**Kick-off: folding heavy-lift quadcopter frame**

Operators who carry building material and relief goods to places without roads want a large drone airframe that they can fit out themselves. We will sell the bare frame with its wiring, but without motors, propellers, batteries or flight controller. Each arm carries two rotors, one above the other. Plan for 500 frames a year at a middle price.

What it has to do:

- Lift a 300 kg payload. All-up mass is then about 430 kg. Each arm gives 1.05 kN in hover and must bear 2.1 kN upward at its rotors.
- Hold the rotors 2800 mm apart across the diagonal. The buyers' motor clamps fit a round 80 mm arm end.
- Weigh 30 kg.
- Fold by hand, without tools, to within 1650 by 1450 mm and under 1 m high.
- Take two battery packs from above, each 269 by 357 mm in plan, 30 kg and 104 V, with a 500 A blade plug. One person changes them without tools. They must stay in when thrown upward at 3 g. The pack maker will shape the cases to our drawing.
- Feed each arm 18 kW in hover.
- Carry the load underneath on four M10 bolts, 120 by 33 mm apart. Leave room for a load 600 mm square and 380 mm high while the aircraft stands on firm, rough ground.
- Keep the buyer's avionics dry in rain and dust, and hold two satellite antennas at least 350 mm apart.

We are a metalworking and assembly shop. We don't weld airframes, and any mould or die must earn its cost at 500 frames a year.

**Design reasoning**

**Thrust at the end of a long arm**

The load that sizes this frame is 2.1 kN upward at each arm's pair of rotors. The payload hangs in the middle, so every joint between rotor and payload carries bending.

The packs come first in the layout. End to end they need a bay 544 by 363 mm inside. Two straight arm tubes crossing in the middle would be the lightest hub, but they would run through the packs. With the packs set on top of the tubes, their floor would rise by about 200 mm. I choose a rectangular ring of box sections round the bay instead, with an arm at 45 degrees from each corner. The packs then hang between the arms and drop in from above.

By symmetry the ring is easy to work out. An end beam carries 2100 N × 0.739 m = 1.55 kN m. A side rail carries at most 2100 × 1.035 = 2.17 kN m. One 6061 extrusion serves both: 45 by 100 mm, with 3 mm flanges and 1.8 mm webs. The rail sees about 150 MPa at the payload's bolt holes, and the beam about 116 MPa beside its connector slots. Both are well under the alloy's yield of about 240 MPa.

**Corners without welding**

Each corner is an extruded block between two 3 mm 7075 plates. The bending at the block's screws is 2100 × 1.03 = 2.17 kN m. Over plates 103 mm apart that makes 21 kN in each plate, or 5.3 kN on each of the block's four fixings. I don't want friction to carry that, so each of these M6 screws, like those into the rails and beams, stands in a hollow 8 mm dowel. Bearing in the plate is then 220 MPa. The dowels also place the members, so the sawn ends stand 0.8 mm off the blocks, which takes up the saw's tolerance.

The arms are bought carbon tube, 80 mm across with a 2 mm wall. The same tube in aluminium would add about 0.6 kg an arm. The highest bending is where the inner tube leaves its collar: 2100 × 0.959 = 2.0 kN m, or 216 MPa. The tube's maker must still confirm that strength. The tube is bonded over 107 mm in block and collar, and no bolt crosses the carbon there.

**Which way to fold**

Folding the arms down looks simple, but 796 mm of arm lies outboard of the hinge and the arms stand only 714 mm above the floor. With a vertical hinge pin, the pin carries the thrust, a bending of 2100 × 0.691 = 1.45 kN m, and the latch sees only sideways loads. All four arms turn the same way through 135 degrees, so each lies along the next side of the frame. With the latch levers standing open, the folded frame measures about 1500 by 1320 mm.

The pin is 16 mm hardened stainless steel in two flanged bushes, 70 mm apart between centres. Each bush takes 1450 / 0.070 = 21 kN, about 80 MPa. The fixed fork and the moving knuckle are A356, heat treated to T6. At 2000 of each a year, gravity dies with sand cores should pay, and the cores form the cable passage that milling from solid would waste most of a block on. The faces, bores and pin seats are machined. I estimate 130 MPa in these castings against a yield of 165. That is a thin margin, and it has to be proved by test. Fatigue isn't in that estimate and must be worked out before release. One break drops the load, so every fork and knuckle must also be X-rayed, and the test must reach 1.5 × 2.1 = 3.15 kN without a break.

The latch is a milled 7075 lever that draws in a keeper pin on an M8 swing bolt and passes dead centre by 3 degrees. Two nuts on the bolt set the preload. A red sprung catch stops the lever from opening by itself. Folded, each arm snaps into a rubber-lined nylon clip.

**Packs that can't jump out**

The bay is one sheet of 2 mm 5052, laser cut and folded, with vents in every face. A strap over each pack would be light, but someone will forget it. I give each pack three bought spring latches, one on the end wall and two low on the side walls. Each bevelled bolt, 8 by 12 mm, reaches 11 mm into the bay and so into a pocket in the pack. The load is 30 kg × 3 g, about 900 N, against a rating of 1200 N a latch. The end latch alone could carry that, but the pack's inner end would then only wedge against the other pack. The side latches stand 98 mm from the bay's middle, just beside the narrow lower part of the plates that carry the payload. The pack's weight acts at 136 mm and the end latch at 272 mm, so the side latches take 900 × 136 / 174 = 703 N, or 352 N each, and the end latch 197 N. Their lower screw holes lie 3 mm from the bay's fold and are drilled after folding. Each knob has a rest position, so both hands are free to lift the pack. A bolt left at rest holds nothing, and that can be forgotten like a strap. So all three knobs are let back as soon as the old pack is out, the new pack snaps in by itself, and the knobs are checked before each flight. The case needs the three pockets, its lower edges rounded to 3 mm to ride over the bevels, and its plug-end corners rounded to pass the corner plates.

**Copper through a hinge**

At 18 kW and 104 V an arm draws 173 A, or 87 A a rotor. The front pack feeds the upper rotors and the rear pack the lower ones. A lost pack then takes one rotor from every arm, and not a whole side. Sixteen 25 mm² leads run unbroken from the connectors, through beams, rails and inner tubes and past the hinge pins, to a plug in each outer tube. A connector in the hinge would save the slack but add contacts at the worst place. A loose coil in the outer tube gives the length that folding takes up, and the edge that the leads slide over is rounded to 3 mm.

A connector carries 4 × 87 = 350 A in hover. Power rises with thrust to the power 1.5, so it reaches 500 A at 1.27 times hover thrust. Above that it lives on its short-time rating, which its maker must still give for the 990 A of twice the hover thrust.

A small board in the nose takes a fused tap from each pack for the avionics and gathers the arms' signal leads. The nose is two ASA mouldings on a foam gasket, with ears that hold the antennas 422 mm apart.

**Room for the load**

Two 10 mm plates hang from the rails and hold an extruded payload beam, whose underside is 434 mm above the floor. Vertical legs under the corners would stand only 451 mm apart, so a 600 mm load wouldn't fit. I lean them out by 18.5 degrees, which leaves about 700 mm between the feet. Each pair of legs and its skid is one bent tube, 35 by 3.5 mm. At rest a foot carries 430 × 9.81 / 4 = 1055 N. It stands 160 mm from the leg's lower corner, so the bend sees at most 169 N m, or 68 MPa. A landing at 3 g on all four feet brings that to about 204 MPa. A 2.5 mm wall would save 1 kg, but by the section moduli it would see 204 × 2.49 / 1.94 = 262 MPa, past yield. On rough ground two diagonal feet can carry everything: up to 136 MPa at rest, but 408 MPa at 3 g. The skids need a stronger tube for that. Cross braces at front and rear tie the legs together.

Leg sockets and root collars are pressure die-cast, as there are 2000 of each a year. Clips and brace tees are moulded in glass-filled nylon.

**Building and opening it**

Rails, beams and blocks are laid between the corner plates with the harness inside, then dowelled and screwed. The connectors go on next, and their terminals are reached through a window in each beam. The arms slide on over their leads and are bonded. Bay, payload carrier, side latches, nose and skids follow; the carrier couldn't rise past those latches. In service, an outer arm comes off at its hinge pin.

**Check against the brief**

- 300 kg payload: missed at 430 kg all-up, where the frame's extra weight leaves 300 − 13 = 287 kg.
- 2.1 kN an arm: the ring holds by calculation, at 150 of 240 MPa. The castings rest on an estimate without fatigue, and the tubes' strength is unconfirmed; both are to be load tested.
- Rotor spacing and 80 mm arm ends: met, 2803 mm across.
- 30 kg: missed. My tally is about 35.7 kg before the harness. The sixteen leads add 27 m × 0.27 kg/m = 7.3 kg with their silicone: about 43 kg. The hinges are where to look next, as the stronger skids may add weight. The hinges can't yield 13 kg, so I ask the buyers: is 43 kg acceptable, with 13 kg less payload?
- Folded size: met, about 1500 by 1320 by 860 mm, by hand.
- Packs: tool-free change met. On the drawing the size fits with only 0.5 mm to spare between the bay's screw heads, each way. The tolerances must be added up, and lower heads fitted if they use up that gap; the fit is also to be tested on the first bays. At 3 g no latch takes more than 352 N of its 1200 N, and neither pack needs the other to hold it down. That is by calculation, and holding at 3 g is to be tested. It also needs every knob let back from its rest position, which the crew must check before each flight.
- 18 kW an arm: met in hover; hard climbs are limited in time by the connectors.
- Load room and bolts: met, but with only 54 mm left under a 380 mm load, so higher stones must be cleared away first. The braces stand about 295 mm above the floor, so a taller load can't slide in from front or rear; the frame is set down over it.
- Rough ground: standing is met, at 136 of 240 MPa on two feet; hard landings are to be tested once the skids are strengthened.
- Rain and dust: to be tested, once the open bushes that bring the leads into the nose are sealed.
- Antennas: met, 422 mm.
- Price: not costed. Whether the moulds and dies earn their cost at 500 frames a year is open too, and must be shown before they are ordered.

design.py (build123d, millimetres) builds the pieces and their assembly, and ends with product, the parts list, where each made piece names the folder of its shop programs. Its other words: bodies: what moves as one, the first standing still; joins: how the copies of a body hold; joints: a tree, each at 0 in the pose drawn; stops: copies that meet at the end of a range; springs: their two ends; cables: drawn only; order: each copy with the way it comes from, and how far; show: about six seconds of the product at work; bends: pressed aside as the other moves; carries: the load of its use; yearly: how many are made in a year; spec: the ratings, loads, sizes and flows of such a product; tools: tool points with their payload. Part 1 of 3:

FILE: design.py
"""Heavy-lift quadcopter airframe: a bolted centre frame, four folding carbon arms, two skids and a nose."""

import functools
import itertools
import math

from build123d import *


def sin(degrees):
    return math.sin(math.radians(degrees))


def cos(degrees):
    return math.cos(math.radians(degrees))


def tan(degrees):
    return math.tan(math.radians(degrees))


# Heights count from the plane of the arms. Along an arm, x counts from where its centre line meets the plane of symmetry.
ARM_Z = 714
BAY_L, BAY_W = 544, 363
ARM_SHIFT = (BAY_L - BAY_W) / 2
ARM_ANGLE = 45
ARM_TIP, ROTOR_X = 1441, 1336  # the buyer's rotors stand 2800 apart
CLEAR = {3: 3.4, 4: 4.5, 5: 5.5, 6: 6.6, 8: 9, 10: 11}  # clearance holes
DRAFT, CORE_DRAFT = 1, 0.6
LEAD = 0.8  # lead-in chamfers
BORING_STOCK = 0.3  # of the pressure die castings
CAST_STOCK, CAST_DRAFT, ROOT_R, CORE_PRINT = 1, 1.5, 1.5, 25  # of the gravity die castings

# Battery bay
BAY_T, BAY_BEND_R = 2, 2
BAY_FLOOR = -157
BAY_CORNER, BAY_CORNER_R = 26, 16  # each wall stops this short of the corner
SLOT_W, SLOT_R, SLOT_PITCH = 23, 7, 65
SLOT_TOP, SLOT_SHORT_TOP, SLOT_BOTTOM, SLOT_MID = 14, -56, -130, -55
SIDE_SLOTS, SIDE_SLOT_LEAN, SIDE_SLOT_SHIFT = 7, 15, -21  # the side latches stand midway between vents
END_SLOTS, END_SLOT_LEAN = 4, 20
FLOOR_SLOTS, FLOOR_SLOT_PITCH, FLOOR_SLOT_L, FLOOR_SLOT_X, FLOOR_SLOT_ANGLE, FLOOR_SLOT_SHIFT = 7, 61, 135, 102, 22, 30

# Pack latches: under each connector, and on both sides of each pack, a sprung bolt passes the bay's wall and snaps into the pack; x outward from the wall
# Each bolt mates with a pocket in the pack's case, 14 wide, 16 high and 10 deep, whose sill is 1 under the bolt; the case's lower edges are rounded to 3
PACK_LATCH_Z = -100  # a hand's room under the beam and the nose
PACK_LATCH_X = (SLOT_MID - PACK_LATCH_Z) * tan(END_SLOT_LEAN)  # midway between two vents
PACK_SIDE_Y, PACK_SIDE_Z = 98, -132  # the flange passes 1 under the hanger's shoulder; the lower screw holes are drilled after folding
PACK_BOLT, PACK_BOLT_RAMP, PACK_BOLT_REACH, PACK_BOLT_GUIDE, PACK_BOLT_PLAY, PACK_BOLT_ROOM = (8, 12), (8.5, 11.5), 11, 10, 0.1, 2  # drawn back by its reach, it is flush with the wall
PACK_FLANGE, PACK_BARREL, PACK_SCREW_PITCH, PACK_STEM_D, PACK_KNOB = (42, 16, 6), (12, 16, 28), 32, 4, (10, 7, 22, 4)  # the knob's neck and head, each across and long

# Rails, beams and nut bars
RAIL_W, RAIL_H, RAIL_R = 45, 100, 3
RAIL_FLANGE, RAIL_WEB, RAIL_INNER_R = 3, 1.8, 1.2
RAIL_IN = BAY_W / 2 + BAY_T
RAIL_MID, RAIL_OUT = RAIL_IN + RAIL_W / 2, RAIL_IN + RAIL_W
BEAM_END = 160.5
RAIL_END = BEAM_END + ARM_SHIFT
END_GAP = 0.8  # the dowels place rails and beams, and their sawn ends stand this far off the corner blocks
RAIL_CUT, BEAM_CUT = RAIL_END - END_GAP, BEAM_END - END_GAP
BEAM_Y = RAIL_MID + ARM_SHIFT
BAR_W, BAR_T, BAR_L, BAR_R, BAR_HOLLOW = 41, 10, 53, 1.5, (6.4, 15)
BAR_HOLES, BAR_SETBACK = (29, 40), 33
BAR_Z = (RAIL_H - BAR_T) / 2 - RAIL_FLANGE
BAR_TAP = (BAR_W - BAR_HOLLOW[1]) / 2 + 2
DOWEL_D, DOWEL_BORE, DOWEL_L, DOWEL_SINK, DOWEL_ROOM = 8, 6.5, 8, 0.2, 0.4  # a hollow dowel round each gusset screw takes its shear
RIVET_NUT_HOLE, RIVET_NUT_HEAD_T, RIVET_NUT_ROWS = 7, 1, 18
WINDOW, HATCH, HATCH_T, HATCH_SCREWS, HATCH_HOLE = (90, 72, 12), (128, 88, 6), 2, (112, 68), 5.8  # in a beam's outer web, to the connector's terminals
SEAL_T = 1.5  # foam, squeezed to the height of the rivet nuts' heads
GROMMET_HOLE, GROMMET_BORE, GROMMET_X = 20, 15, 22

# Corners
BOND_BORE = 80.2  # the tubes are ground to 80 +0/-0.1 and bonded in every seat
BLOCK_X, BLOCK_W, BLOCK_R = (254, 357), 100, 2
BLOCK_RING, BLOCK_SKIN, BLOCK_FLANGE, BLOCK_WEB, BLOCK_LAND, BLOCK_RIB = 86, 2, 3, (8, 4), (18, 14), 11
BLOCK_MITRE = BEAM_END / cos(ARM_ANGLE)  # the faces toward the rails' ends lie on x - |y| = BLOCK_MITRE
BLOCK_SLOT_X, BLOCK_SLOT = 306, (38, 6, 5)
BOLT_X, BOLT_Y = (263, 345), 20
SOCKET_SCREW_X, SOCKET_SCREW_Y = (278, 322), 37
COLLAR_SCREWS, COLLAR_TAP = 82, 15
COLLAR_T, COLLAR_R, COLLAR_L, COLLAR_D, COLLAR_BLEND, COLLAR_CUP_L, COLLAR_CUP_D, COLLAR_CUP_BORE = 6, 9, 20, 88, 5, 13, 17, 11.5
GUSSET_T, GUSSET_THROAT, GUSSET_END, GUSSET_R = 3, 242, 97.5, 3
PANEL_T, PANEL_W, PANEL_H, PANEL_SCREW_Z, PANEL_TAP = 3, 24, 99, 45, 10  # it comes out through the bay's open corner
PANEL_X = BLOCK_X[0] - PANEL_T
SIGNAL_PLUG, SIGNAL_SOCKET, SIGNAL_NOSE, SIGNAL_T = (22, 24), (14, 26), (10, 8, 5), 8  # they lie behind the gusset's throat, clear of a pack
SIGNAL_SEAM, SIGNAL_EXITS, PANEL_HOLE, SIGNAL_FOOT = -8, (2, -24), 10, (-13, 5)  # each lead leaves through the panel, and the socket's foot snaps into it

# Arm tubes
TUBE_D = 80
TUBE_WALL, TUBE_START = 2, 270
MOTOR_HOLE_X, MOTOR_HOLE_D, MOTOR_PIN_X, MOTOR_PIN_D, MOTOR_NOTCH = 1140, 12, 1388, 5, (12, 8)
BUNG_X, BUNG_D, BUNG_T, BUNG_VENT = 1352, 78.5, 12, (9, 28.5)
PLUG, PLUG_POLES, PLUG_FLANGE, PLUG_TAB = (44, 34, 36), (16, 18), 2, (12, 1.5, 48)  # it is drawn out by its tab, mated in the hand and pushed back
PLUG_X = BUNG_X + (BUNG_T - PLUG[0]) / 2

# Folding joint: x counts from the hinge, the arm folds toward +y
HINGE_X, HINGE_Y, FOLD = 645, 25, 135
SLEEVE_D = 87
FORK_SLEEVE, FORK_FLANGE, FORK_TIP = -123, (-53, -45), 79
FORK_Y, FORK_TOP, FORK_EDGE_R, FORK_NIP = (-50.5, 47.5), 54.5, (17, 5), 13
FORK_SEAT, FORK_PASSAGE = -49, 74
FORK_GAP = 45.2  # the cast plates and wall from the arm's axis
FORK_PAD_Y, FORK_PAD_Z, FORK_PAD_R = (12, 38), 44.15, 5  # the hinge's screw draws them in until it seats on the pin
FORK_POCKET, FORK_ROOT_POCKET, FORK_FIELD, FORK_RIB = 6, 2, ((-44, -33), (74, 40)), 3.5  # the pockets between boss and flange are the shallow ones
FORK_BOSS_D, FORK_BOSS_TOP, FORK_EYE_R = 32, 56.5, 19  # both bosses are faced to size
FORK_RIBS = [((-50, -8), (42, -8)), ((-50, 25), (76, 25)), ((0, -44), (0, 25)), ((0, 25), (77, -35)), ((0, 25), (-50, -12)), ((42, -8), (42, 42))]
FORK_WALL_HOLES, FORK_WALL_HOLE_D = (24, 30), 4
FORK_STAYS, FORK_STAY_X, FORK_STAY_BLEND = ((-29, -23), (18, 32)), -121, (14, 6)  # the pair behind the pin carries the arm's bending, and widens into the flange
PIN_D, PIN_PLAY, PIN_HEAD_D, PIN_HEAD_T, PIN_KEY, PIN_KEY_DEPTH = 16, 0.03, 26, 6, 8, 5
PIN_SHANK, PIN_NECK, PIN_CORE_D = 2 * FORK_BOSS_TOP - 0.15, (15.4, 1.5), 13.5
PIN_THREAD, PIN_PITCH, PIN_THREAD_L, PIN_HOLLOW = 10, 1.5, 20, 96
BUSH_D, BUSH_L, BUSH_FLANGE_D, BUSH_T = 18, 17, 24, 1
KNUCKLE_W, KNUCKLE_TOP, KNUCKLE_BOX, KNUCKLE_SLEEVE, KNUCKLE_EYE_R, KNUCKLE_FLANK_X = 44, 43.9, 80, 139, 21, 42
KNUCKLE_SEAT, KNUCKLE_PASSAGE, KNUCKLE_EYE_Z = 48, 76, 26  # the passage runs on between the two eyes
KNUCKLE_LIP_R = 3  # the leads slide over this lip of the passage as the arm folds
KNUCKLE_POCKETS, KNUCKLE_POCKET_L, KNUCKLE_RIB, KNUCKLE_POCKET_Y, KNUCKLE_POCKET_Z = 5, 12, 3, (14, 40), 19
BUSH_SEAT_Z, BUSH_SEAT_D = 43, 25
LOCK_X, LOCK_BOSS_D, LOCK_BOSS_Z = (-100, 100), 14, 48  # a screw under each sleeve pins its tube

# Latch, in the hinge's coordinates
LATCH_Y, LEVER_X, KEEPER_X, LATCH_PIN_D, LATCH_PIN_HEAD = -65, 68, 44, 8, (13, 2.2)
LATCH_PIN_PLAY, LATCH_PIN_GRIP, LATCH_PIN_END, LATCH_PIN_NECK = 0.04, 41.8, 2.5, (7.4, 1.1)
E_CLIP, E_GROOVE = (6, 12, 0.7, 5.3), 0.8  # DIN 6799 6: groove, outside, thickness, mouth
LEVER_H, LEVER_GAP, LEVER_R, LEVER_FLOOR, LEVER_OPEN = 40, 30, 11, -77, 90
LEVER_BACK = [(79, -78), (73, -83), (30, -83), (8, -80), (-20, -93.5), (-24, -90.5), (-3, -67), (19, -68), (33, -54)]
FLARE_X, FLARE_ANGLE = 6, 25
PAST_CENTRE, HOOK_R, HOOK_MOUTH = 3, 3, (48, 53.5)
LUG_R, LUG_H, LUG_SEAT_D, NOTCH_H, LUG_POCKET, LUG_WEB = 11.9, 28.5, 18, 47, (15, 9.5), 5
LUG_NOSE_R, LUG_SHOULDER_Y = 11.3, -55  # the lever's floor swings clear of the cast nose, and stops on the shoulder
WAVE_WASHER = (8.4, 16, 0.5)  # DIN 137 M8, squeezed on each side of the lug: the lever stays where the hand leaves it
LINK_LUG_X, LINK_LUG_Y, LINK_LUG_H, LINK_LUG_BLEND, LINK_HOLE = (18, 27), -73.5, 28, 5, 8.4
LINK_L, LINK_EYE_D, LINK_EYE_T, LINK_PLAIN = 50, 18, 9, 11  # DIN 444 LB M8 x 50, threaded to the eye: the nuts set it 1.5 mm either way
CATCH_AT, CATCH_H, CATCH_PIN_D, CATCH_OPEN = (-4, -74), 29, 3, 20
CATCH_EYE = 3.5  # the spring pin swells to this at most between the lever's cheeks
CATCH_OUTLINE = [(4, -77.8), (4.5, -75.5), (-2, -70.2), (-6.8, -69.9), (-6.8, -59.8), (-2.8, -59.8), (-2.8, -59), (-6.8, -52.4), (-10.5, -53), (-12, -68), (-27, -78), (-25.5, -82.4), (-4, -78.5)]
SPRING_ALONG, SPRING_SINK, SPRING_D, SPRING_WIRE, SPRING_L, SPRING_FREE, SPRING_COILS, SPRING_SEAT_D = 19, 1.5, 6, 0.7, 11, 12.8, 5, 6.8

# Stowage clip: its jaw lies square to the folded tube, CLIP_AT from the hinge
CLIP_AT, CLIP_T, CLIP_X, CLIP_SPLIT = 124, 26, (-153, -123.5), 0.5
CLIP_BORE = TUBE_D - 0.06  # grips the tube as its screws close the split
CLIP_OUTLINE = [(-25, 52), (-1, 65), (5, 65), (104, 45), (175, 45)]
CLIP_JAW_R, CLIP_THROAT, CLIP_LIP = 47.8, -14.5, (-25, 48)
CLIP_WALL, CLIP_RIB, CLIP_RIB_Z, CLIP_RIB_Y = 3, 2.2, (-21, 0, 21), (76, 104)
CLIP_EAR_T, CLIP_EAR_Z, CLIP_SCREW_Z, CLIP_SCREW_PITCH = 4, 54, 49, 16
LINER_R, LINER_W, LINER_THROAT = 43.6, 24, 41.5  # the lips close 2 mm a side behind the knuckle's sleeve

# Payload carrier
HANGER_X, HANGER_T, HANGER_BOLTS, HANGER_TAP = 204, 10, (-158, 0, 158), 18
HANGER_OUTLINE = [(176, -50), (186, -54), (215, -54), (215, -110), (88, -110), (46, -280)]
HANGER_WINDOWS = [
    [(14, -64), (62, -64), (62, -96), (14, -96)],
    [(78, -64), (142, -64), (142, -96), (78, -96)],
    [(174, -66), (202, -66), (202, -96), (174, -96)],
    [(15, -116), (71, -116), (59, -163), (15, -163)],
    [(15, -178), (56, -178), (46, -218), (15, -218)],
]
HANGER_R = 5
SLEEVE_OD, SLEEVE_RIM_D, SLEEVE_RIM_T, SLEEVE_CUP_D, SLEEVE_CUP_L = 13, 15, 0.8, 10.5, 6.5
CROSS_W, CROSS_H, CROSS_Z = 84, 56, -252
CROSS_WALL, CROSS_FLOOR, CROSS_SCREWS, CROSS_LAND, CROSS_TAP = 1.8, 4, (70, 42), 13, 17
PAYLOAD_HOLES, PAYLOAD_ACCESS = (120, 33), 24  # the load's M10 bolts clamp the floor, and a socket reaches them from above

# Landing gear
LEG_D, LEG_LEAN, LEG_X, BEND_R = 35, 18.5, 319, 80
LEG_WALL = 3.5  # keeps the bends under yield in a landing at 3 g
LEG_Z = -RAIL_H / 2 - GUSSET_T
SKID_Z, HUMP_Z, HUMP_Y = -681, -602, (115, 215)
BRACE_Z = -400
BRACE_GAP, BRACE_WALL = 23, 1.5
SOCKET_D, SOCKET_L, SOCKET_BORE, SOCKET_SEAT, SOCKET_VENT = 43, 88, 35.1, 18, 30
SOCKET_FLANGE_X, SOCKET_FLANGE_W, SOCKET_FLANGE_T = (272, 332), 90, 6
SOCKET_EAR, SOCKET_EAR_T, SOCKET_EAR_BLEND, SOCKET_BOLT_X, SOCKET_BOLT_Z, SOCKET_SLOT = 35.5, 14, 3, -28, (-58, -78), 5
SOCKET_HEEL, SOCKET_SLIT = 4, 0.6  # the ears are cast joined and sawn apart: they meet at their heels as the bolts are tightened
SOCKET_SAW_D, SOCKET_SAW_X, SOCKET_SAW_Z = 63, -50, (-SOCKET_L, -24)  # the cut runs out just under the flange
TEE_D, TEE_L, TEE_BRANCH, TEE_SPLIT, TEE_EAR_T, TEE_EAR_R = 43, 84, 80, 0.1, 4.4, 7
TEE_BOLT_X, TEE_BOLT_Y = (30, 70), 27.5
TEE_BOSS_X, TEE_BOSS_D, TEE_BOSS_Z = 50, 11, 22  # a bolt through each end of a brace
FOOT_Y, FOOT_L, FOOT_BAND, FOOT_D, FOOT_SOLE = 305, 76, 26, 45, 28
FOOT_RECESS, FOOT_RECESS_Z, FOOT_RECESS_DEPTH = (46, 30, 13), -19, 2
FOOT_BORE = 34

# Battery connectors: x along the beam, y outward, heights from the beam's middle
VOLTS = 104  # two packs of 28 cells, 118 V when full
CONNECTOR, CONNECTOR_BASE, CONNECTOR_SCREW_X = (124, 44, 55), (176, 44, 21), 77
CONNECTOR_Z = RAIL_H / 2 + RIVET_NUT_HEAD_T
CONNECTOR_WELL, BLADE, BLADE_PITCH, POLE_X, GUIDE = (104, 30, 4), (3, 18, 17), 8, 21, (46, 7, 12)
BLADE_BASE, BARRIER_T, BLADE_PRESS = (36, 20, 4), 3, 0.04
TAB, TAB_Y, TAB_ROWS, TAB_NUT, TAB_SHEATH, TAB_SLOT = (16, 4), -5, (10, 27), (11, 4), 1, (13, 26)  # the plus tab's screws lie above the middle and the minus tab's below
LUG_PALM, LUG_FLAT, LUG_BARREL = (8.4, 14, 2), 9.5, (9, 7, 14, 27)  # 25 mm2, M8; the barrel's outside and bore, start and end
TAP_TAB, TAP_CRANK, TAP_BARREL, FUSE = (8, 0.8), 8.5, (4, 9), (11, 42, 13.5)  # the fuse's diameter, length and height over its tab
CONNECTOR_SEAL = (138, 39)

# Nose: corners of its facets on the +x side
NOSE_WALL, NOSE_RIM, NOSE_BACK, NOSE_FLOOR = 2.5, 56, -276, -62
RIM = [(90, -507, NOSE_RIM), (177, -450, NOSE_RIM), (181, -380, NOSE_RIM), (199, -362, NOSE_RIM)]
BROW, CROWN, PEAK, FLANK = (88, -501, 95), (97, -400, 127), (101, -278, 152), (124, -280, 122)
SHOULDER = [(90, -501, 92), (174, -448, 71), (120, -360, 110), (172, -383, 79), (172, -280, 86)]
HORN_TOP, NOSE_EDGE_R = 146, 3
NOTCH_W, NOTCH_Y = 140, -336
EAR_AT, EAR_R, EAR_TOP, EAR_TAILS = (211, -298), 32, 73, (102, 64)
RELIEF_Z, RELIEF_GAP, CONNECTOR_RELIEF = 61.5, 0.8, (184, 75)
POST_D, POST_H, POST_TAPER, POST_EDGE_R, POST_SPIGOT = 54, 42, 4, 6, 50
CHIN, KEEL, WING = (82, -447, NOSE_FLOOR), (142, -385, NOSE_FLOOR), (168, -368, NOSE_FLOOR)
ARCH_W, ARCH_Y, ARCH_Z = 88, -428, -8
SCOOP, SCOOP_DEPTH = ((0.12, 0.2), (0.88, 0.2), (0.12, 0.75), (0.62, 0.75)), 13
GASKET_T, GASKET_GAP, GASKET_W, GASKET_INSET = 4, 2.7, 6, 0.5  # runs all round, at the back on the tray's wall
BACK_GAP, BULKHEAD_T, DRAINS, DRAIN_D = 4.5, 1.6, (100, -336), 3  # cover and shell are walled off from the frame, and the shell drains
TRAY_T, TRAY_BEND_R, TRAY_TOP, TRAY_NECK, TRAY_WING = 3, 3, -51, 68, (78, -42)  # its wall shuts the front beam's window, and laps behind the shell's back
TRAY_OUTLINE = [(TRAY_NECK, -331), (92, -337), (92, -400), (80, -410)]
TRAY_WINDOW = (96, 50, 8)  # under the board, to save weight
TRAY_BACK = -BEAM_Y - RAIL_W / 2 - RIVET_NUT_HEAD_T
PILLARS, PILLAR_L, PILLAR_AF, PILLAR_STUD, PILLAR_TAP = ((82, -348), (72, -398)), 160, 8, 7.5, 12
BOSS_D, INSERT_D, INSERT_L = 10, 5, 8
BOARD, BOARD_Y, BOARD_HOLES, STANDOFF_L, STANDOFF_D = (120, 64, 1.6), -370, (110, 54), 10, 4.2

BASE, TOP = (Align.CENTER, Align.CENTER, Align.MIN), (Align.CENTER, Align.CENTER, Align.MAX)
SIDES = (1, -1)
FAR = 400  # longer than any moulding or casting


def mirrored(half):
    """An outline from its half on the positive side of the first axis."""
    return [*half, *[(-a, b) for a, b in reversed(half)]]


def mirrored_across(half):
    """An outline from its half on the positive side of the second axis."""
    return [*half, *[(a, -b) for a, b in reversed(half)]]


def span(xs, ys, mode=Mode.ADD):
    with Locations((sum(xs) / 2, sum(ys) / 2)):
        Rectangle(abs(xs[1] - xs[0]), abs(ys[1] - ys[0]), mode=mode)


def bore(plane, d, depth, mode=Mode.SUBTRACT):
    with Locations(plane):
        Cylinder(d / 2, depth, align=BASE, mode=mode)


def turned(profile, axis=Axis.X):
    """A solid of revolution from (along, radius) points, closed on its axis."""
    points = [(profile[0][0], 0), *profile, (profile[-1][0], 0)]
    with BuildPart() as solid:
        with BuildSketch(Plane.XY if axis == Axis.X else Plane.ZX):
            Polygon(*points, align=None)
        revolve(axis=axis)
    return solid.part


# ---------------------------------------------------------------- centre frame


def rail_holes(end):
    """Dowel and screw holes of a rail or beam along y, wall by wall: (mouth, direction, diameter)."""
    centres = [(s * (end - BAR_SETBACK), up) for s in SIDES for up in SIDES]
    upright = [((a * BAR_HOLES[0] / 2, y + b * BAR_HOLES[1] / 2, up * RAIL_H / 2), (0, 0, -up), DOWEL_D) for y, up in centres for a in SIDES for b in SIDES]
    return upright + [((s * RAIL_W / 2, y, up * BAR_Z), (-s, 0, 0), CLEAR[5]) for y, up in centres for s in SIDES]


def rail_section():
    with BuildSketch() as section:
        RectangleRounded(RAIL_H, RAIL_W, RAIL_R)
        RectangleRounded(RAIL_H - 2 * RAIL_FLANGE, RAIL_W - 2 * RAIL_WEB, RAIL_INNER_R, mode=Mode.SUBTRACT)
    return section.sketch


def rail_tube(end, holes):
    with BuildPart() as tube:
        extrude(Plane.ZX * rail_section(), amount=end, both=True)
        for mouth, way, d in holes:
            bore(Plane(mouth, z_dir=way), d, RAIL_FLANGE + 1)
    return tube.part


RAIL_HOLES = [
    *rail_holes(RAIL_END),
    *[((HANGER_X - RAIL_MID, y, s * RAIL_H / 2), (0, 0, -s), d) for y in HANGER_BOLTS for s, d in ((1, SLEEVE_OD + 0.25), (-1, CLEAR[6]))],
]
HATCH_PLACES = [(a * HATCH_SCREWS[0] / 2, b * HATCH_SCREWS[1] / 2) for a in SIDES for b in SIDES]
BEAM_HOLES = [  # none between the gussets in the lower flange, which is pulled in flight
    *rail_holes(BEAM_END),
    *[((a * RIVET_NUT_ROWS / 2, b * CONNECTOR_SCREW_X, RAIL_H / 2), (0, 0, -1), RIVET_NUT_HOLE) for a in SIDES for b in SIDES],
    *[((RAIL_W / 2, y, z), (-1, 0, 0), RIVET_NUT_HOLE) for y, z in HATCH_PLACES],
]
TAB_SLOT_Y = TAB_Y - (TAB[1] + TAB_NUT[1]) / 2


def make_side_rail():
    return rail_tube(RAIL_CUT, RAIL_HOLES)


def tab_slots():
    with BuildSketch() as slots:
        with Locations(*[(s * POLE_X, TAB_SLOT_Y) for s in SIDES]):
            SlotOverall(TAB_SLOT[1], TAB_SLOT[0])
    return slots.sketch


def make_end_beam():
    with BuildPart() as beam:
        add(rail_tube(BEAM_CUT, BEAM_HOLES))
        extrude(Plane((0, 0, RAIL_H / 2), (0, -1, 0), (0, 0, 1)) * tab_slots(), amount=-RAIL_FLANGE, mode=Mode.SUBTRACT)
        with BuildSketch(Plane.YZ.offset(RAIL_W / 2)):
            RectangleRounded(*WINDOW)
        extrude(amount=-RAIL_WEB, mode=Mode.SUBTRACT)
    return beam.part


def make_beam_hatch():
    with BuildPart() as hatch:
        with BuildSketch():
            RectangleRounded(*HATCH)
        extrude(amount=HATCH_T)
        with Locations(*HATCH_PLACES):
            Hole(HATCH_HOLE / 2)
    return hatch.part


def make_hatch_seal():
    with BuildPart() as seal:
        with BuildSketch():
            RectangleRounded(HATCH_SCREWS[0] - 11, HATCH[1] - 4, WINDOW[2] + 5)
            RectangleRounded(*WINDOW, mode=Mode.SUBTRACT)
        extrude(amount=SEAL_T)
    return seal.part


def make_connector_seal():
    with BuildPart() as seal:
        with BuildSketch():
            RectangleRounded(*CONNECTOR_SEAL, 4)
            add(tab_slots(), mode=Mode.SUBTRACT)
        extrude(amount=SEAL_T)
    return seal.part


def nut_bar_section():
    with BuildSketch() as section:
        RectangleRounded(BAR_T, BAR_W, BAR_R)
        RectangleRounded(*BAR_HOLLOW, 0.4, mode=Mode.SUBTRACT)
    return section.sketch


DOWEL_DEPTH = DOWEL_SINK + DOWEL_L + DOWEL_ROOM - GUSSET_T  # under a gusset


def make_nut_bar():
    with BuildPart() as bar:
        extrude(Plane.ZX * nut_bar_section(), amount=BAR_L / 2, both=True)
        with Locations((0, 0, BAR_T / 2)):
            with GridLocations(*BAR_HOLES, 2, 2):
                CounterBoreHole(6 / 2, DOWEL_D / 2 + DOWEL_ROOM / 2, DOWEL_DEPTH - RAIL_FLANGE)
        for s in SIDES:
            bore(Plane((s * BAR_W / 2, 0, 0), z_dir=(-s, 0, 0)), 5, BAR_TAP)
    return bar.part


def block_section(bore_d):
    half = BLOCK_W / 2
    with BuildSketch() as voids:
        Rectangle(BLOCK_W - 2 * BLOCK_SKIN, BLOCK_W - 2 * BLOCK_FLANGE)
        Circle(BLOCK_RING / 2, mode=Mode.SUBTRACT)
        Rectangle(BLOCK_WEB[0], BLOCK_W, mode=Mode.SUBTRACT)
        Rectangle(BLOCK_W, BLOCK_WEB[1], mode=Mode.SUBTRACT)
        with GridLocations(2 * BOLT_Y, 0, 2, 1):
            Rectangle(BLOCK_RIB, BLOCK_W, mode=Mode.SUBTRACT)
        with GridLocations(2 * half - BLOCK_LAND[0], 2 * half - BLOCK_LAND[1], 2, 2):
            Rectangle(*BLOCK_LAND, mode=Mode.SUBTRACT)
        fillet(voids.vertices(), 1.2)
    with BuildSketch() as section:
        RectangleRounded(BLOCK_W, BLOCK_W, BLOCK_R)
        add(voids.sketch, mode=Mode.SUBTRACT)
        Circle(bore_d / 2, mode=Mode.SUBTRACT)
    return section.sketch


CORNER_BOLTS = [(x, s * BOLT_Y) for x in BOLT_X for s in SIDES]
SOCKET_SCREWS = [(x, s * SOCKET_SCREW_Y) for x in SOCKET_SCREW_X for s in SIDES]
BOLT_TAP = 19  # through into the bore, which the screws' tips stay short of


def make_corner_block():
    inner, outer = BLOCK_X
    half = BLOCK_W / 2
    with BuildPart() as block:
        extrude(Plane.YZ.offset(inner) * block_section(BOND_BORE), amount=outer - inner)
        add(turned([(outer - LEAD, BOND_BORE / 2), (outer, BOND_BORE / 2 + LEAD)]), mode=Mode.SUBTRACT)
        for s in SIDES:  # the rails end at these faces
            split(bisect_by=Plane((BLOCK_MITRE, 0, 0), z_dir=(1, -s, 0)))
        for up in SIDES:
            with Locations(*[Plane((x, y, up * half), z_dir=(0, 0, up)) for x, y in CORNER_BOLTS]):
                CounterBoreHole(6 / 2, DOWEL_D / 2, DOWEL_DEPTH, BOLT_TAP)
            for x, y in SOCKET_SCREWS:
                bore(Plane((x, y, up * half), z_dir=(0, 0, -up)), 6, BLOCK_LAND[1] + 1)
            for s in SIDES:
                bore(Plane((outer, s * COLLAR_SCREWS / 2, up * COLLAR_SCREWS / 2), z_dir=(-1, 0, 0)), 6, COLLAR_TAP)
            bore(Plane((inner, 0, up * PANEL_SCREW_Z), z_dir=(1, 0, 0)), 4, PANEL_TAP)
            with BuildSketch(Plane.XY.offset(up * half)):  # drain slots under the gussets
                with Locations(*[(BLOCK_SLOT_X, s * half) for s in SIDES]):
                    SlotOverall(BLOCK_SLOT[0], 2 * BLOCK_SLOT[1])
            extrude(amount=-up * BLOCK_SLOT[2], mode=Mode.SUBTRACT)
    return block.part


def off_rail(across, along):
    """A place on the rail at an arm's +y side, in the arm's coordinates."""
    return (across + along) * cos(ARM_ANGLE), (across - along) * sin(ARM_ANGLE)


GUSSET_SCREWS = [(x, s * y) for x, y in (off_rail(RAIL_MID + a * BAR_HOLES[0] / 2, BEAM_END - BAR_SETBACK + b * BAR_HOLES[1] / 2) for a in SIDES for b in SIDES) for s in SIDES]
DOWELS = [*GUSSET_SCREWS, *CORNER_BOLTS]


def gusset_blank():
    half = [
        (BLOCK_X[1], BLOCK_W / 2),
        (RAIL_OUT / cos(ARM_ANGLE) - BLOCK_W / 2, BLOCK_W / 2),
        off_rail(RAIL_OUT, GUSSET_END),
        off_rail(RAIL_IN, GUSSET_END),
        (GUSSET_THROAT, RAIL_IN / cos(ARM_ANGLE) - GUSSET_THROAT),
    ]
    with BuildSketch() as blank:
        Polygon(*mirrored_across(half), align=None)
        fillet(blank.vertices(), GUSSET_R)
        with Locations(*SOCKET_SCREWS):
            Circle(CLEAR[6] / 2, mode=Mode.SUBTRACT)
    return blank.sketch


def make_gusset():
    with BuildPart() as gusset:
        extrude(gusset_blank(), amount=GUSSET_T, dir=(0, 0, 1))
        with Locations(*DOWELS):
            Hole(DOWEL_D / 2)
    return gusset.part


PANEL_HOLES = [*[(s * PANEL_SCREW_Z, CLEAR[4]) for s in SIDES], *[(z, PANEL_HOLE) for z in SIGNAL_EXITS], SIGNAL_FOOT]


def make_terminal_panel():
    with BuildPart() as panel:
        with BuildSketch():
            Rectangle(PANEL_W, PANEL_H)
            for z, d in PANEL_HOLES:
                with Locations((0, z)):
                    Circle(d / 2, mode=Mode.SUBTRACT)
        extrude(amount=PANEL_T)
    return panel.part


def bay_wall_cuts(count, lean, shift, screw):
    """The slanted vents and the screw holes of one wall, seen from inside the bay; a vent that would meet a screw starts lower."""
    with BuildSketch() as cuts:
        for k in range(count):
            centre = shift + (k - (count - 1) / 2) * SLOT_PITCH
            top = SLOT_SHORT_TOP if abs(abs(centre) - screw) < SLOT_W else SLOT_TOP
            middle = (top + SLOT_BOTTOM) / 2
            with Locations((centre + (SLOT_MID - middle) * tan(lean), middle)):
                RectangleRounded(SLOT_W, (top - SLOT_BOTTOM) / cos(lean), SLOT_R, rotation=lean)
        with GridLocations(2 * screw, 2 * BAR_Z, 2, 2):
            Circle(CLEAR[6] / 2)
    return cuts.sketch


def pack_latch_cuts(*places):
    """The bolt's window and the screw holes of each latch on a wall."""
    with BuildSketch() as cuts:
        for place in places:
            with Locations(place):
                RectangleRounded(*[size + PACK_BOLT_ROOM for size in PACK_BOLT], 1)
                with GridLocations(0, PACK_SCREW_PITCH, 1, 2):
                    Circle(CLEAR[4] / 2)
    return cuts.sketch


def bay_side_cuts():
    with BuildSketch() as cuts:
        add(bay_wall_cuts(SIDE_SLOTS, SIDE_SLOT_LEAN, SIDE_SLOT_SHIFT, RAIL_END - BAR_SETBACK))
        add(pack_latch_cuts(*[(s * PACK_SIDE_Y, PACK_SIDE_Z) for s in SIDES]))
    return cuts.sketch


def bay_end_cuts():
    with BuildSketch() as cuts:
        add(bay_wall_cuts(END_SLOTS, END_SLOT_LEAN, 0, BEAM_END - BAR_SETBACK))
        add(pack_latch_cuts((PACK_LATCH_X, PACK_LATCH_Z)))
    return cuts.sketch


def bay_floor_cuts():
    with BuildSketch() as cuts:
        for s in SIDES:
            with Locations((s * FLOOR_SLOT_X, FLOOR_SLOT_SHIFT)):
                with GridLocations(0, FLOOR_SLOT_PITCH, 1, FLOOR_SLOTS):
                    SlotOverall(FLOOR_SLOT_L, SLOT_W, rotation=-s * FLOOR_SLOT_ANGLE)
    return cuts.sketch


def bay_floor():
    with BuildSketch() as floor:
        Rectangle(BAY_W - 2 * BAY_BEND_R, BAY_L - 2 * BAY_CORNER)
        Rectangle(BAY_W - 2 * BAY_CORNER, BAY_L - 2 * BAY_BEND_R)
        fillet(floor.vertices().filter_by(lambda v: abs(v.X) < (BAY_W - BAY_CORNER) / 2 and abs(v.Y) < (BAY_L - BAY_CORNER) / 2), BAY_CORNER_R)
    return floor.sketch


def make_battery_bay():
    with BuildPart() as bay:
        for plane, width, length in ((Plane.XZ, BAY_W, BAY_L), (Plane.YZ, BAY_L, BAY_W)):
            with BuildSketch(plane):
                for inset, mode in ((0, Mode.ADD), (BAY_T, Mode.SUBTRACT)):
                    with Locations((0, BAY_FLOOR + inset)):
                        RectangleRounded(width + 2 * (BAY_T - inset), FAR, BAY_BEND_R + BAY_T - inset, align=(Align.CENTER, Align.MIN), mode=mode)
                span((-FAR, FAR), (RAIL_H / 2, FAR), Mode.SUBTRACT)
            extrude(amount=length / 2 - BAY_CORNER, both=True)
        extrude(Plane.XY.offset(BAY_FLOOR) * bay_floor(), amount=BAY_T)
        for s in SIDES:
            extrude(Plane((-s * BAY_W / 2, 0, 0), (0, s, 0), (s, 0, 0)) * bay_side_cuts(), amount=-BAY_T, mode=Mode.SUBTRACT)
            extrude(Plane((0, s * BAY_L / 2, 0), (s, 0, 0), (0, -s, 0)) * bay_end_cuts(), amount=-BAY_T, mode=Mode.SUBTRACT)
        extrude(Plane.XY.offset(BAY_FLOOR) * bay_floor_cuts(), amount=BAY_T, mode=Mode.SUBTRACT)
    return bay.part


# ---------------------------------------------------------------- payload carrier


def hanger_blank():
    with BuildSketch() as blank:
        Polygon(*mirrored(HANGER_OUTLINE), align=None)
        for window in HANGER_WINDOWS:
            for s in SIDES:
                Polygon(*[(s * y, z) for y, z in window], align=None, mode=Mode.SUBTRACT)
        fillet(blank.vertices(), HANGER_R)
    return blank.sketch


def make_hanger():
    with BuildPart() as hanger:
        extrude(hanger_blank(), amount=HANGER_T)
        with Locations((0, CROSS_Z)):
            with GridLocations(*CROSS_SCREWS, 2, 2):
                Hole(CLEAR[6] / 2)
        for y in HANGER_BOLTS:
            bore(Plane((y, -RAIL_H / 2, HANGER_T / 2), z_dir=(0, -1, 0)), 6, HANGER_TAP)
    return hanger.part


def make_hanger_sleeve():
    length = RAIL_H - RAIL_FLANGE
    with BuildPart() as sleeve:
        add(turned([(-length, SLEEVE_OD / 2 - 0.5), (0.5 - length, SLEEVE_OD / 2), (0, SLEEVE_OD / 2), (0, SLEEVE_RIM_D / 2), (SLEEVE_RIM_T, SLEEVE_RIM_D / 2)], Axis.Z))
        with Locations((0, 0, SLEEVE_RIM_T)):
            CounterBoreHole(CLEAR[6] / 2, SLEEVE_CUP_D / 2, SLEEVE_CUP_L)
    return sleeve.part


CROSS_END = HANGER_X - HANGER_T / 2


def cross_section():
    with BuildSketch() as room:
        span((CROSS_WALL - CROSS_W / 2, CROSS_W / 2 - CROSS_WALL), (CROSS_FLOOR - CROSS_H / 2, CROSS_H / 2 - CROSS_WALL))
        with GridLocations(CROSS_W, CROSS_H, 2, 2):
            RectangleRounded(2 * CROSS_LAND, 2 * CROSS_LAND, CROSS_LAND / 2, mode=Mode.SUBTRACT)
        fillet(room.vertices().filter_by(lambda v: abs(v.X) > CROSS_W / 2 - CROSS_WALL - 0.1 or abs(v.Y) > CROSS_H / 2 - CROSS_FLOOR - 0.1), 1)
    with BuildSketch() as section:
        RectangleRounded(CROSS_W, CROSS_H, RAIL_R)
        add(room.sketch, mode=Mode.SUBTRACT)
        with GridLocations(*CROSS_SCREWS, 2, 2):  # screw ports at the core size of M6
            Circle(5 / 2, mode=Mode.SUBTRACT)
    return section.sketch


def make_payload_beam():
    with BuildPart() as beam:
        extrude(Plane.YZ * cross_section(), amount=CROSS_END, both=True)
        for s in SIDES:
            with BuildSketch(Plane.YZ.offset(s * CROSS_END)):
                with GridLocations(*CROSS_SCREWS, 2, 2):
                    Circle(6 / 2)
            extrude(amount=-s * CROSS_TAP, mode=Mode.SUBTRACT)
        with Locations((0, 0, CROSS_H / 2)):
            with GridLocations(*PAYLOAD_HOLES, 2, 2):
                CounterBoreHole(CLEAR[10] / 2, PAYLOAD_ACCESS / 2, CROSS_WALL + 1)
    return beam.part


# ---------------------------------------------------------------- arms


def socket_core(mouth, seat):
    """The die's core for a tube socket, (along, radius) from its seat to its mouth, with stock for boring."""
    way, r = math.copysign(1, mouth - seat), BOND_BORE / 2 - BORING_STOCK
    return [(seat, r - abs(mouth - seat) * tan(CORE_DRAFT)), (mouth - way * (LEAD + BORING_STOCK), r), (mouth, r + LEAD + BORING_STOCK)]


def collar_casting():
    with BuildPart() as collar:
        with BuildSketch(Plane.YZ):
            RectangleRounded(BLOCK_W, BLOCK_W, COLLAR_R)
        extrude(amount=COLLAR_T, taper=2 * DRAFT)
        with BuildSketch():  # the boss, which blends into the flange
            with BuildLine():
                r = COLLAR_D / 2
                blend = RadiusArc((COLLAR_T, r + COLLAR_BLEND), (COLLAR_T + 2 * COLLAR_BLEND, r), -3 * COLLAR_BLEND)
                Polyline(blend @ 1, (COLLAR_L, r - 0.3), (COLLAR_L, 0), (COLLAR_T, 0), blend @ 0)
            make_face()
        revolve(axis=Axis.X)
        with BuildSketch(Plane.YZ):
            with GridLocations(COLLAR_SCREWS, COLLAR_SCREWS, 2, 2):
                Circle(COLLAR_CUP_D / 2)
        extrude(amount=COLLAR_CUP_L, taper=2 * DRAFT)
        cup = turned([(0, CLEAR[6] / 2), (COLLAR_T, CLEAR[6] / 2 + 0.25), (COLLAR_T, COLLAR_CUP_BORE / 2 - 0.3), (COLLAR_CUP_L, COLLAR_CUP_BORE / 2)])
        with Locations(*[(0, a * COLLAR_SCREWS / 2, b * COLLAR_SCREWS / 2) for a in SIDES for b in SIDES]):
            add(cup, mode=Mode.SUBTRACT)
        add(turned(socket_core(COLLAR_L, 0)), mode=Mode.SUBTRACT)
    return collar.part


def make_root_collar():
    with BuildPart() as collar:
        add(collar_casting())
        bore(Plane.YZ, BOND_BORE, COLLAR_L)
    return collar.part


def carbon_tube(start, end):
    with BuildPart() as tube:
        with BuildSketch(Plane.YZ.offset(start)):
            Circle(TUBE_D / 2)
            Circle(TUBE_D / 2 - TUBE_WALL, mode=Mode.SUBTRACT)
        extrude(amount=end - start)
    return tube.part


def make_inner_tube():
    with BuildPart() as tube:
        add(carbon_tube(TUBE_START, HINGE_X + FORK_SEAT))
        bore(Plane((HINGE_X + LOCK_X[0], 0, 0), z_dir=(0, 0, -1)), 6.2, TUBE_D)
    return tube.part


def make_outer_tube():
    with BuildPart() as tube:
        add(carbon_tube(HINGE_X + KNUCKLE_SEAT, ARM_TIP))
        bore(Plane((HINGE_X + LOCK_X[1], 0, 0), z_dir=(0, 0, -1)), 6.2, TUBE_D)
        bore(Plane((MOTOR_HOLE_X, 0, 0)), MOTOR_PIN_D, TUBE_D)
        for x, d in ((MOTOR_HOLE_X, MOTOR_HOLE_D), (MOTOR_PIN_X, MOTOR_PIN_D)):
            with Locations(Plane((x, 0, 0), z_dir=(0, 1, 0))):
                Hole(d / 2)
        with BuildSketch():  # clocks the motor clamp on the 80 mm seat
            with Locations((ARM_TIP, 0)):
                SlotOverall(2 * MOTOR_NOTCH[0], MOTOR_NOTCH[1])
        extrude(amount=TUBE_D, mode=Mode.SUBTRACT)
    return tube.part


def make_lead_bung():
    with BuildPart() as bung:
        with BuildSketch():
            Circle(BUNG_D / 2)
            RectangleRounded(PLUG[1] - 1, PLUG[2] - 1, 3, mode=Mode.SUBTRACT)
            with PolarLocations(BUNG_VENT[1], 4):
                Circle(BUNG_VENT[0] / 2, mode=Mode.SUBTRACT)
        extrude(amount=BUNG_T)
    return bung.part


def lock_boss(x):
    with BuildPart() as boss:
        with BuildSketch(Plane((x, 0, -TUBE_D / 2 + 2), z_dir=(0, 0, -1))):
            Circle(LOCK_BOSS_D / 2)
        extrude(amount=LOCK_BOSS_Z - TUBE_D / 2 + 2, taper=3 * DRAFT)
    return boss.part


FOLD_STOP = Plane((KNUCKLE_W - HINGE_Y) * Vector(-sin(FOLD), cos(FOLD), 0) + Vector(0, HINGE_Y, 0), z_dir=(sin(FOLD), -cos(FOLD), 0))


def sand_socket(mouth, seat):
    """The sand core for a tube socket, (along, radius) from its seat to its print, with stock for boring."""
    way, r = math.copysign(1, mouth - seat), BOND_BORE / 2 - CAST_STOCK
    return [(seat, r), (mouth - way * (LEAD + CAST_STOCK), r), (mouth, r + LEAD + CAST_STOCK), (mouth + way * CORE_PRINT, r + LEAD + CAST_STOCK)]

@functools.cache
def fork_core():
    """The socket, the cable passage and the room between the fork's plates, which opens toward the arm's tip."""
    root, end = FORK_FLANGE[1], FORK_TIP + CORE_PRINT
    with BuildPart() as core:
        with BuildSketch(Plane.YZ.offset(root)):
            with Locations((-FORK_GAP, 0)):
                RectangleRounded(2.5 * FORK_GAP, 2 * FORK_GAP, 3, align=(Align.MIN, Align.CENTER))
            for s in SIDES:  # pads with stock for milling
                span(FORK_PAD_Y, (s * (FORK_PAD_Z - CAST_STOCK), s * FORK_TOP), Mode.SUBTRACT)
        extrude(amount=end - root)
        with BuildSketch():  # the folded knuckle stops on this bevel
            reach = FOLD_STOP.origin.X + FOLD_STOP.origin.Y
            Polygon((root, reach - root), (root, FORK_Y[1] + 4), (reach - FORK_Y[1] - 4, FORK_Y[1] + 4), align=None)
        extrude(amount=FORK_GAP, both=True)
        with BuildSketch(Plane.YZ.offset(end)):  # the knuckle's lug butts in this notch
            with Locations((FORK_Y[0], 0)):
                Rectangle(20, NOTCH_H)
        extrude(amount=LEVER_X - LUG_R - end)
        add(turned([(root, FORK_PASSAGE / 2), (FORK_SEAT, FORK_PASSAGE / 2), *sand_socket(FORK_SLEEVE, FORK_SEAT)]))
    return core.part


def fork_pockets():
    (x0, y0), (x1, y1) = FORK_FIELD
    with BuildSketch() as pockets:
        Polygon((x0, y0), (x1, y0), (x1, y1 - 9), (x1 - 9, y1), (x0, y1), align=None)
        for a, b in FORK_RIBS:
            way = Vector(b) - Vector(a)
            with Locations((Vector(a) + Vector(b)) / 2):
                Rectangle(way.length, FORK_RIB, rotation=math.degrees(math.atan2(way.Y, way.X)), mode=Mode.SUBTRACT)
        with Locations((0, HINGE_Y)):
            Circle(FORK_EYE_R, mode=Mode.SUBTRACT)
    with BuildSketch() as rounded:
        for face in pockets.faces().filter_by(lambda f: f.area > 80):
            add(Face(face.outer_wire().offset_2d(-2.2, Kind.INTERSECTION).offset_2d(2.2)))
    return rounded.sketch


@functools.cache
def fork_casting():
    back, lean = FORK_FLANGE[0], FORK_TOP * tan(CAST_DRAFT)
    with BuildPart() as pockets:
        for face in fork_pockets().faces():
            at_root = face.center().X < 0 < face.center().Y
            extrude(Plane.XY.offset(FORK_TOP) * face, amount=FORK_ROOT_POCKET if at_root else FORK_POCKET, dir=(0, 0, -1), taper=4 * DRAFT)
        fillet(pockets.edges().filter_by(Plane.XY).filter_by(lambda e: e.center().Z < FORK_TOP - 1), ROOT_R)
        mirror(about=Plane.XY)
    with BuildPart() as stays:
        with BuildSketch(Plane.XZ):
            Polygon(*mirrored_across([(back + 3, FORK_TOP - 0.5), (back - 3, FORK_TOP - 0.5), (FORK_STAY_X, 28)]), align=None)
        extrude(amount=SLEEVE_D, both=True)
        with BuildSketch():
            for ys in FORK_STAYS:
                span((FORK_STAY_X - 5, back + 8), (ys[0] - lean, ys[1] + lean))
            (y0, y1), (long, wide) = FORK_STAYS[1], FORK_STAY_BLEND
            with Locations((0, (y0 + y1) / 2)):
                Polygon(*mirrored_across([(back - long, (y1 - y0) / 2), (back + 8, (y1 - y0) / 2 + wide * (long + 8) / long)]), align=None)
        extrude(amount=FORK_TOP, both=True, taper=CAST_DRAFT, mode=Mode.INTERSECT)
    with BuildPart() as fork:
        with BuildSketch():
            Polygon((back, FORK_Y[0]), (FORK_TIP, FORK_Y[0]), (FORK_TIP, FORK_Y[1] - FORK_NIP), (FORK_TIP - FORK_NIP, FORK_Y[1]), (back, FORK_Y[1]), align=None)
        extrude(amount=FORK_TOP, both=True, taper=CAST_DRAFT)
        for side, r in zip((0, -1), FORK_EDGE_R):
            fillet(fork.edges().filter_by(Axis.X).filter_by(lambda e: abs(e.center().Z) > FORK_TOP - lean).group_by(Axis.Y)[side], r)
        add(turned([(FORK_SLEEVE, SLEEVE_D / 2), (back - 2 * ROOT_R, SLEEVE_D / 2), (back + 2, SLEEVE_D / 2 + 2.5)]))
        add(stays.part)
        add(lock_boss(LOCK_X[0]))
        with BuildSketch():
            with Locations((sum(LINK_LUG_X) / 2, 0)):
                half = (LINK_LUG_X[1] - LINK_LUG_X[0]) / 2
                Polygon(*mirrored([(half, LINK_LUG_Y - CAST_STOCK), (half, FORK_Y[0] - LINK_LUG_BLEND), (half + LINK_LUG_BLEND + 2, FORK_Y[0] + 2)]), align=None)
        extrude(amount=LINK_LUG_H / 2, both=True, taper=CAST_DRAFT)
        add(pockets.part, mode=Mode.SUBTRACT)
        top = FORK_BOSS_TOP + CAST_STOCK
        for s in SIDES:
            with Locations((0, HINGE_Y)):
                add(turned([(s * (FORK_TOP - 1), FORK_BOSS_D / 2), (s * top, FORK_BOSS_D / 2 - 0.3)], Axis.Z))
                add(turned([(s * 40, PIN_CORE_D / 2 - 0.8), (s * (FORK_BOSS_TOP - 2), PIN_CORE_D / 2), (s * top, PIN_CORE_D / 2 + 3)], Axis.Z), mode=Mode.SUBTRACT)
        add(fork_core(), mode=Mode.SUBTRACT)
    return fork.part


FORK_PAD_X = FORK_FLANGE[1] + 0.5


def make_fork():
    with BuildPart() as fork:
        add(fork_casting())
        split(bisect_by=Plane((0, LINK_LUG_Y, 0), z_dir=(0, 1, 0)))
        bore(Plane.YZ.offset(FORK_SLEEVE), BOND_BORE, FORK_SEAT - FORK_SLEEVE)
        with BuildSketch(Plane.XZ.offset(-FORK_PAD_Y[0] + 1)):
            with Locations((FORK_PAD_X, 0)):
                RectangleRounded(FAR, 2 * FORK_PAD_Z, FORK_PAD_R, align=(Align.MIN, Align.CENTER))
        extrude(amount=-FORK_Y[1], mode=Mode.SUBTRACT)
        with Locations((0, HINGE_Y)):
            Hole(PIN_D / 2)
        for s in SIDES:
            bore(Plane((0, HINGE_Y, s * FORK_BOSS_TOP), z_dir=(0, 0, s)), FORK_BOSS_D, CAST_STOCK)
            bore(Plane((FORK_WALL_HOLES[0], FORK_Y[0], s * FORK_WALL_HOLES[1]), z_dir=(0, 1, 0)), FORK_WALL_HOLE_D, -FORK_Y[0] - FORK_GAP)
        bore(Plane((LINK_LUG_X[0] - 1, LATCH_Y, 0), z_dir=(1, 0, 0)), LINK_HOLE, LINK_LUG_X[1] - LINK_LUG_X[0] + 2)
        bore(Plane((LOCK_X[0], 0, 0), z_dir=(0, 0, -1)), 6, LOCK_BOSS_Z)
    return fork.part


@functools.cache
def knuckle_core():
    """The socket and the cable passage, which leaves the two eyes standing, each with a haunch toward the socket."""
    start, inner, end = -KNUCKLE_EYE_R - CORE_PRINT, HINGE_Y - KNUCKLE_EYE_R, KNUCKLE_SEAT - 2
    with BuildPart() as eyes:
        with BuildSketch():
            Polygon((start - 1, inner), (BUSH_D / 2, inner), (end, HINGE_Y - 8), (end, FAR), (start - 1, FAR), align=None)
        extrude(amount=KNUCKLE_W, both=True)
        with BuildSketch(Plane.XZ):
            Polygon(*mirrored_across([(start - 1, KNUCKLE_EYE_Z), (BUSH_D, KNUCKLE_EYE_Z), (end, KNUCKLE_EYE_Z + 14)]), align=None)
        extrude(amount=FAR, both=True, mode=Mode.SUBTRACT)
    with BuildPart() as core:
        add(turned([(start, KNUCKLE_PASSAGE / 2), (KNUCKLE_SEAT, KNUCKLE_PASSAGE / 2), *sand_socket(KNUCKLE_SLEEVE, KNUCKLE_SEAT)]))
        add(eyes.part, mode=Mode.SUBTRACT)
    return core.part


@functools.cache
def knuckle_casting():
    top, width = KNUCKLE_TOP + CAST_STOCK, KNUCKLE_POCKET_Y[1] - KNUCKLE_POCKET_Y[0]
    with BuildPart() as pockets:
        with BuildSketch(Plane.XY.offset(top)):
            for k in range(KNUCKLE_POCKETS):
                x = KNUCKLE_BOX - KNUCKLE_RIB - 1 - KNUCKLE_POCKET_L / 2 - k * (KNUCKLE_POCKET_L + KNUCKLE_RIB)
                sides = SIDES if x > KNUCKLE_EYE_R + KNUCKLE_POCKET_L else (-1,)
                with Locations(*[(x, s * sum(KNUCKLE_POCKET_Y) / 2) for s in sides]):
                    RectangleRounded(KNUCKLE_POCKET_L, width, 2)
        extrude(amount=KNUCKLE_POCKET_Z - top, taper=2 * DRAFT)
        mirror(about=Plane.XY)
        bore(Plane.YZ, SLEEVE_D, KNUCKLE_BOX)
    with BuildPart() as knuckle:
        with BuildSketch():
            with BuildLine():
                eye = CenterArc((0, HINGE_Y), KNUCKLE_EYE_R, 86, 164)
                Polyline(eye @ 1, (0, -KNUCKLE_W / 4), (0, -KNUCKLE_W), (KNUCKLE_BOX, -KNUCKLE_W), (KNUCKLE_BOX, KNUCKLE_W), (KNUCKLE_FLANK_X, KNUCKLE_W), eye @ 0)
            make_face()
        extrude(amount=top, both=True, taper=CAST_DRAFT)
        add(pockets.part, mode=Mode.SUBTRACT)
        bore(Plane.YZ.offset(KNUCKLE_BOX - 2), SLEEVE_D, KNUCKLE_SLEEVE - KNUCKLE_BOX + 2, Mode.ADD)
        with BuildSketch():
            with Locations((LEVER_X, LATCH_Y)):
                Circle(LUG_NOSE_R)
            with Locations((LEVER_X, 0)):
                Polygon(*mirrored([(LUG_NOSE_R, LATCH_Y), (LUG_R, LUG_SHOULDER_Y), (LUG_R, -KNUCKLE_W + 2)]), align=None)
        extrude(amount=LUG_H / 2 - 0.5, both=True, taper=CAST_DRAFT)
        add(lock_boss(LOCK_X[1]))
        add(knuckle_core(), mode=Mode.SUBTRACT)
        nose = knuckle.edges().filter_by_position(Axis.X, -KNUCKLE_EYE_R, -BUSH_D / 2).filter_by_position(Axis.Y, HINGE_Y, KNUCKLE_W)
        fillet(nose.filter_by_position(Axis.Z, 1 - KNUCKLE_EYE_Z, KNUCKLE_EYE_Z - 1), KNUCKLE_LIP_R)
        for s in SIDES:
            with BuildSketch(Plane.XY.offset(s * LUG_H / 2)):
                with Locations((LEVER_X, -KNUCKLE_W - 1.5)):
                    RectangleRounded(*LUG_POCKET, 2.5, align=(Align.CENTER, Align.MAX))
            extrude(amount=s * (LUG_WEB - LUG_H) / 2, taper=2 * DRAFT, mode=Mode.SUBTRACT)
            with Locations((0, HINGE_Y)):
                add(turned([(s * (KNUCKLE_EYE_Z - 2), BUSH_D / 2 - 2 * CAST_STOCK), (s * top, BUSH_D / 2 - CAST_STOCK)], Axis.Z), mode=Mode.SUBTRACT)
            with Locations((LEVER_X, LATCH_Y)):
                add(turned([(0, LUG_SEAT_D / 2), (s * (LUG_H / 2 + CAST_STOCK), LUG_SEAT_D / 2 - 0.5)], Axis.Z))
    return knuckle.part


def make_knuckle():
    with BuildPart() as knuckle:
        add(knuckle_casting())
        bore(Plane.YZ.offset(KNUCKLE_SEAT), BOND_BORE, KNUCKLE_SLEEVE - KNUCKLE_SEAT)
        for s in SIDES:
            with BuildSketch(Plane.XY.offset(s * KNUCKLE_TOP)):
                span((-KNUCKLE_EYE_R, KNUCKLE_BOX + 1), (-KNUCKLE_W, HINGE_Y + KNUCKLE_EYE_R))
            extrude(amount=s * 2 * CAST_STOCK, mode=Mode.SUBTRACT)
            with Locations((0, HINGE_Y)):
                seat = [(s * (BUSH_SEAT_Z - LEAD), BUSH_D / 2), (s * BUSH_SEAT_Z, BUSH_D / 2 + LEAD), (s * BUSH_SEAT_Z, BUSH_SEAT_D / 2), (s * KNUCKLE_TOP, BUSH_SEAT_D / 2)]
                add(turned([(0, BUSH_D / 2), *seat], Axis.Z), mode=Mode.SUBTRACT)
            bore(Plane((LEVER_X, LATCH_Y, s * LUG_H / 2), z_dir=(0, 0, s)), LUG_SEAT_D, CAST_STOCK)
        with Locations((LEVER_X, LATCH_Y)):
            Hole(LATCH_PIN_D / 2)
        bore(Plane((LOCK_X[1], 0, 0), z_dir=(0, 0, -1)), 6, LOCK_BOSS_Z)
    return knuckle.part


def pin_profile(stock=0):
    """(z, radius) from the tip to the top of the head."""
    r = (PIN_D - PIN_PLAY) / 2 + stock
    shank = [(-PIN_SHANK, r - LEAD - stock), (LEAD + stock - PIN_SHANK, r), (-PIN_NECK[1], r), (-PIN_NECK[1], PIN_NECK[0] / 2), (0, PIN_NECK[0] / 2)]
    return [*shank, (0, PIN_HEAD_D / 2), (PIN_HEAD_T - 2, PIN_HEAD_D / 2), (PIN_HEAD_T, PIN_HEAD_D / 2 - 2)]


def make_hinge_pin():
    with BuildPart() as pin:
        add(turned(pin_profile(), Axis.Z))
        with BuildSketch(Plane.XY.offset(PIN_HEAD_T)):
            RegularPolygon(PIN_KEY / 2, 6, major_radius=False)
        extrude(amount=-PIN_KEY_DEPTH, mode=Mode.SUBTRACT)
        bore(Plane(origin=(0, 0, PIN_HEAD_T), z_dir=(0, 0, -1)), PIN_KEY, PIN_KEY_DEPTH + 1.5)
        bore(Plane.XY.offset(-PIN_SHANK), PIN_THREAD - PIN_PITCH, PIN_HOLLOW)
        bore(Plane.XY.offset(-PIN_SHANK), PIN_THREAD, PIN_THREAD_L)
    return pin.part


def latch_pin_profile(stock=0):
    """(z, radius) from the tip to the top of the head."""
    r, (head, high), (neck, wide) = (LATCH_PIN_D - LATCH_PIN_PLAY) / 2 + stock, LATCH_PIN_HEAD, LATCH_PIN_NECK
    tip, groove = -LATCH_PIN_GRIP - LATCH_PIN_END, -LATCH_PIN_GRIP - E_GROOVE
    shank = [(tip, r - 0.5 - stock), (tip + 0.5 + stock, r), (groove, r), (groove, E_CLIP[0] / 2), (-LATCH_PIN_GRIP, E_CLIP[0] / 2), (-LATCH_PIN_GRIP, r)]
    return [*shank, (-wide, r), (-wide, neck / 2), (0, neck / 2), (0, head / 2), (high - 1, head / 2), (high, head / 2 - 1)]


def make_latch_pin():
    return turned(latch_pin_profile(), Axis.Z)


FLARE = Vector(-cos(FLARE_ANGLE), -sin(FLARE_ANGLE), 0)
SPRING_AXIS = Vector(FLARE.Y, -FLARE.X, 0)
SPRING_SEAT = Vector(FLARE_X, LEVER_FLOOR, 0) + FLARE * SPRING_ALONG - SPRING_AXIS * SPRING_SINK


def lever_outline():
    with BuildSketch() as outline:
        with BuildLine():
            Polyline((LEVER_X + LEVER_R, LATCH_Y), *LEVER_BACK, (LEVER_X, LATCH_Y + LEVER_R))
            RadiusArc((LEVER_X, LATCH_Y + LEVER_R), (LEVER_X + LEVER_R, LATCH_Y), LEVER_R)
        make_face()
        for corner, r in zip(LEVER_BACK, (4, 6, 40, 15, 1.5, 1.5, 12, 20, 8)):
            fillet(outline.vertices().sort_by_distance(corner)[0], r)
    return outline.sketch


def lever_hook():
    """The slot that takes the keeper pin: its flank draws the pin in and passes dead centre just before the pin seats."""
    r, mouth = LATCH_PIN_D / 2, LATCH_Y + LEVER_R + 5
    flank = lambda y: KEEPER_X - r / cos(PAST_CENTRE) + (y - LATCH_Y) * tan(PAST_CENTRE)
    with BuildSketch() as hook:
        Polygon((flank(mouth), mouth), (flank(LATCH_Y - r), LATCH_Y - r), (HOOK_MOUTH[0], LATCH_Y - r), (HOOK_MOUTH[1] + 2, mouth), align=None)
        fillet(hook.vertices().group_by(Axis.Y)[0], HOOK_R)
    return hook.sketch


def make_latch_lever():
    with BuildPart() as lever:
        extrude(lever_outline(), amount=LEVER_H / 2, both=True)
        extrude(lever_hook(), amount=LEVER_H, both=True, mode=Mode.SUBTRACT)
        with BuildSketch():
            end = Vector(FLARE_X, LEVER_FLOOR, 0) + FLARE * 50
            Polygon((100, LEVER_FLOOR), (100, 0), (end.X, 0), (end.X, end.Y), (FLARE_X, LEVER_FLOOR), align=None)
        extrude(amount=LEVER_GAP / 2, both=True, mode=Mode.SUBTRACT)
        with Locations((LEVER_X, LATCH_Y)):
            Hole(LATCH_PIN_D / 2)
        with Locations(CATCH_AT):
            Hole(CATCH_PIN_D / 2)
        bore(Plane(SPRING_SEAT, z_dir=SPRING_AXIS), SPRING_SEAT_D, 2 * SPRING_SINK)
    return lever.part


def catch_section():
    with BuildSketch() as section:
        Polygon(*CATCH_OUTLINE, align=None)
        fillet(section.vertices().sort_by_distance(CATCH_OUTLINE[9])[0], 6)
        fillet([section.vertices().sort_by_distance(corner)[0] for k, corner in enumerate(CATCH_OUTLINE) if k != 9], 0.4)
    return section.sketch
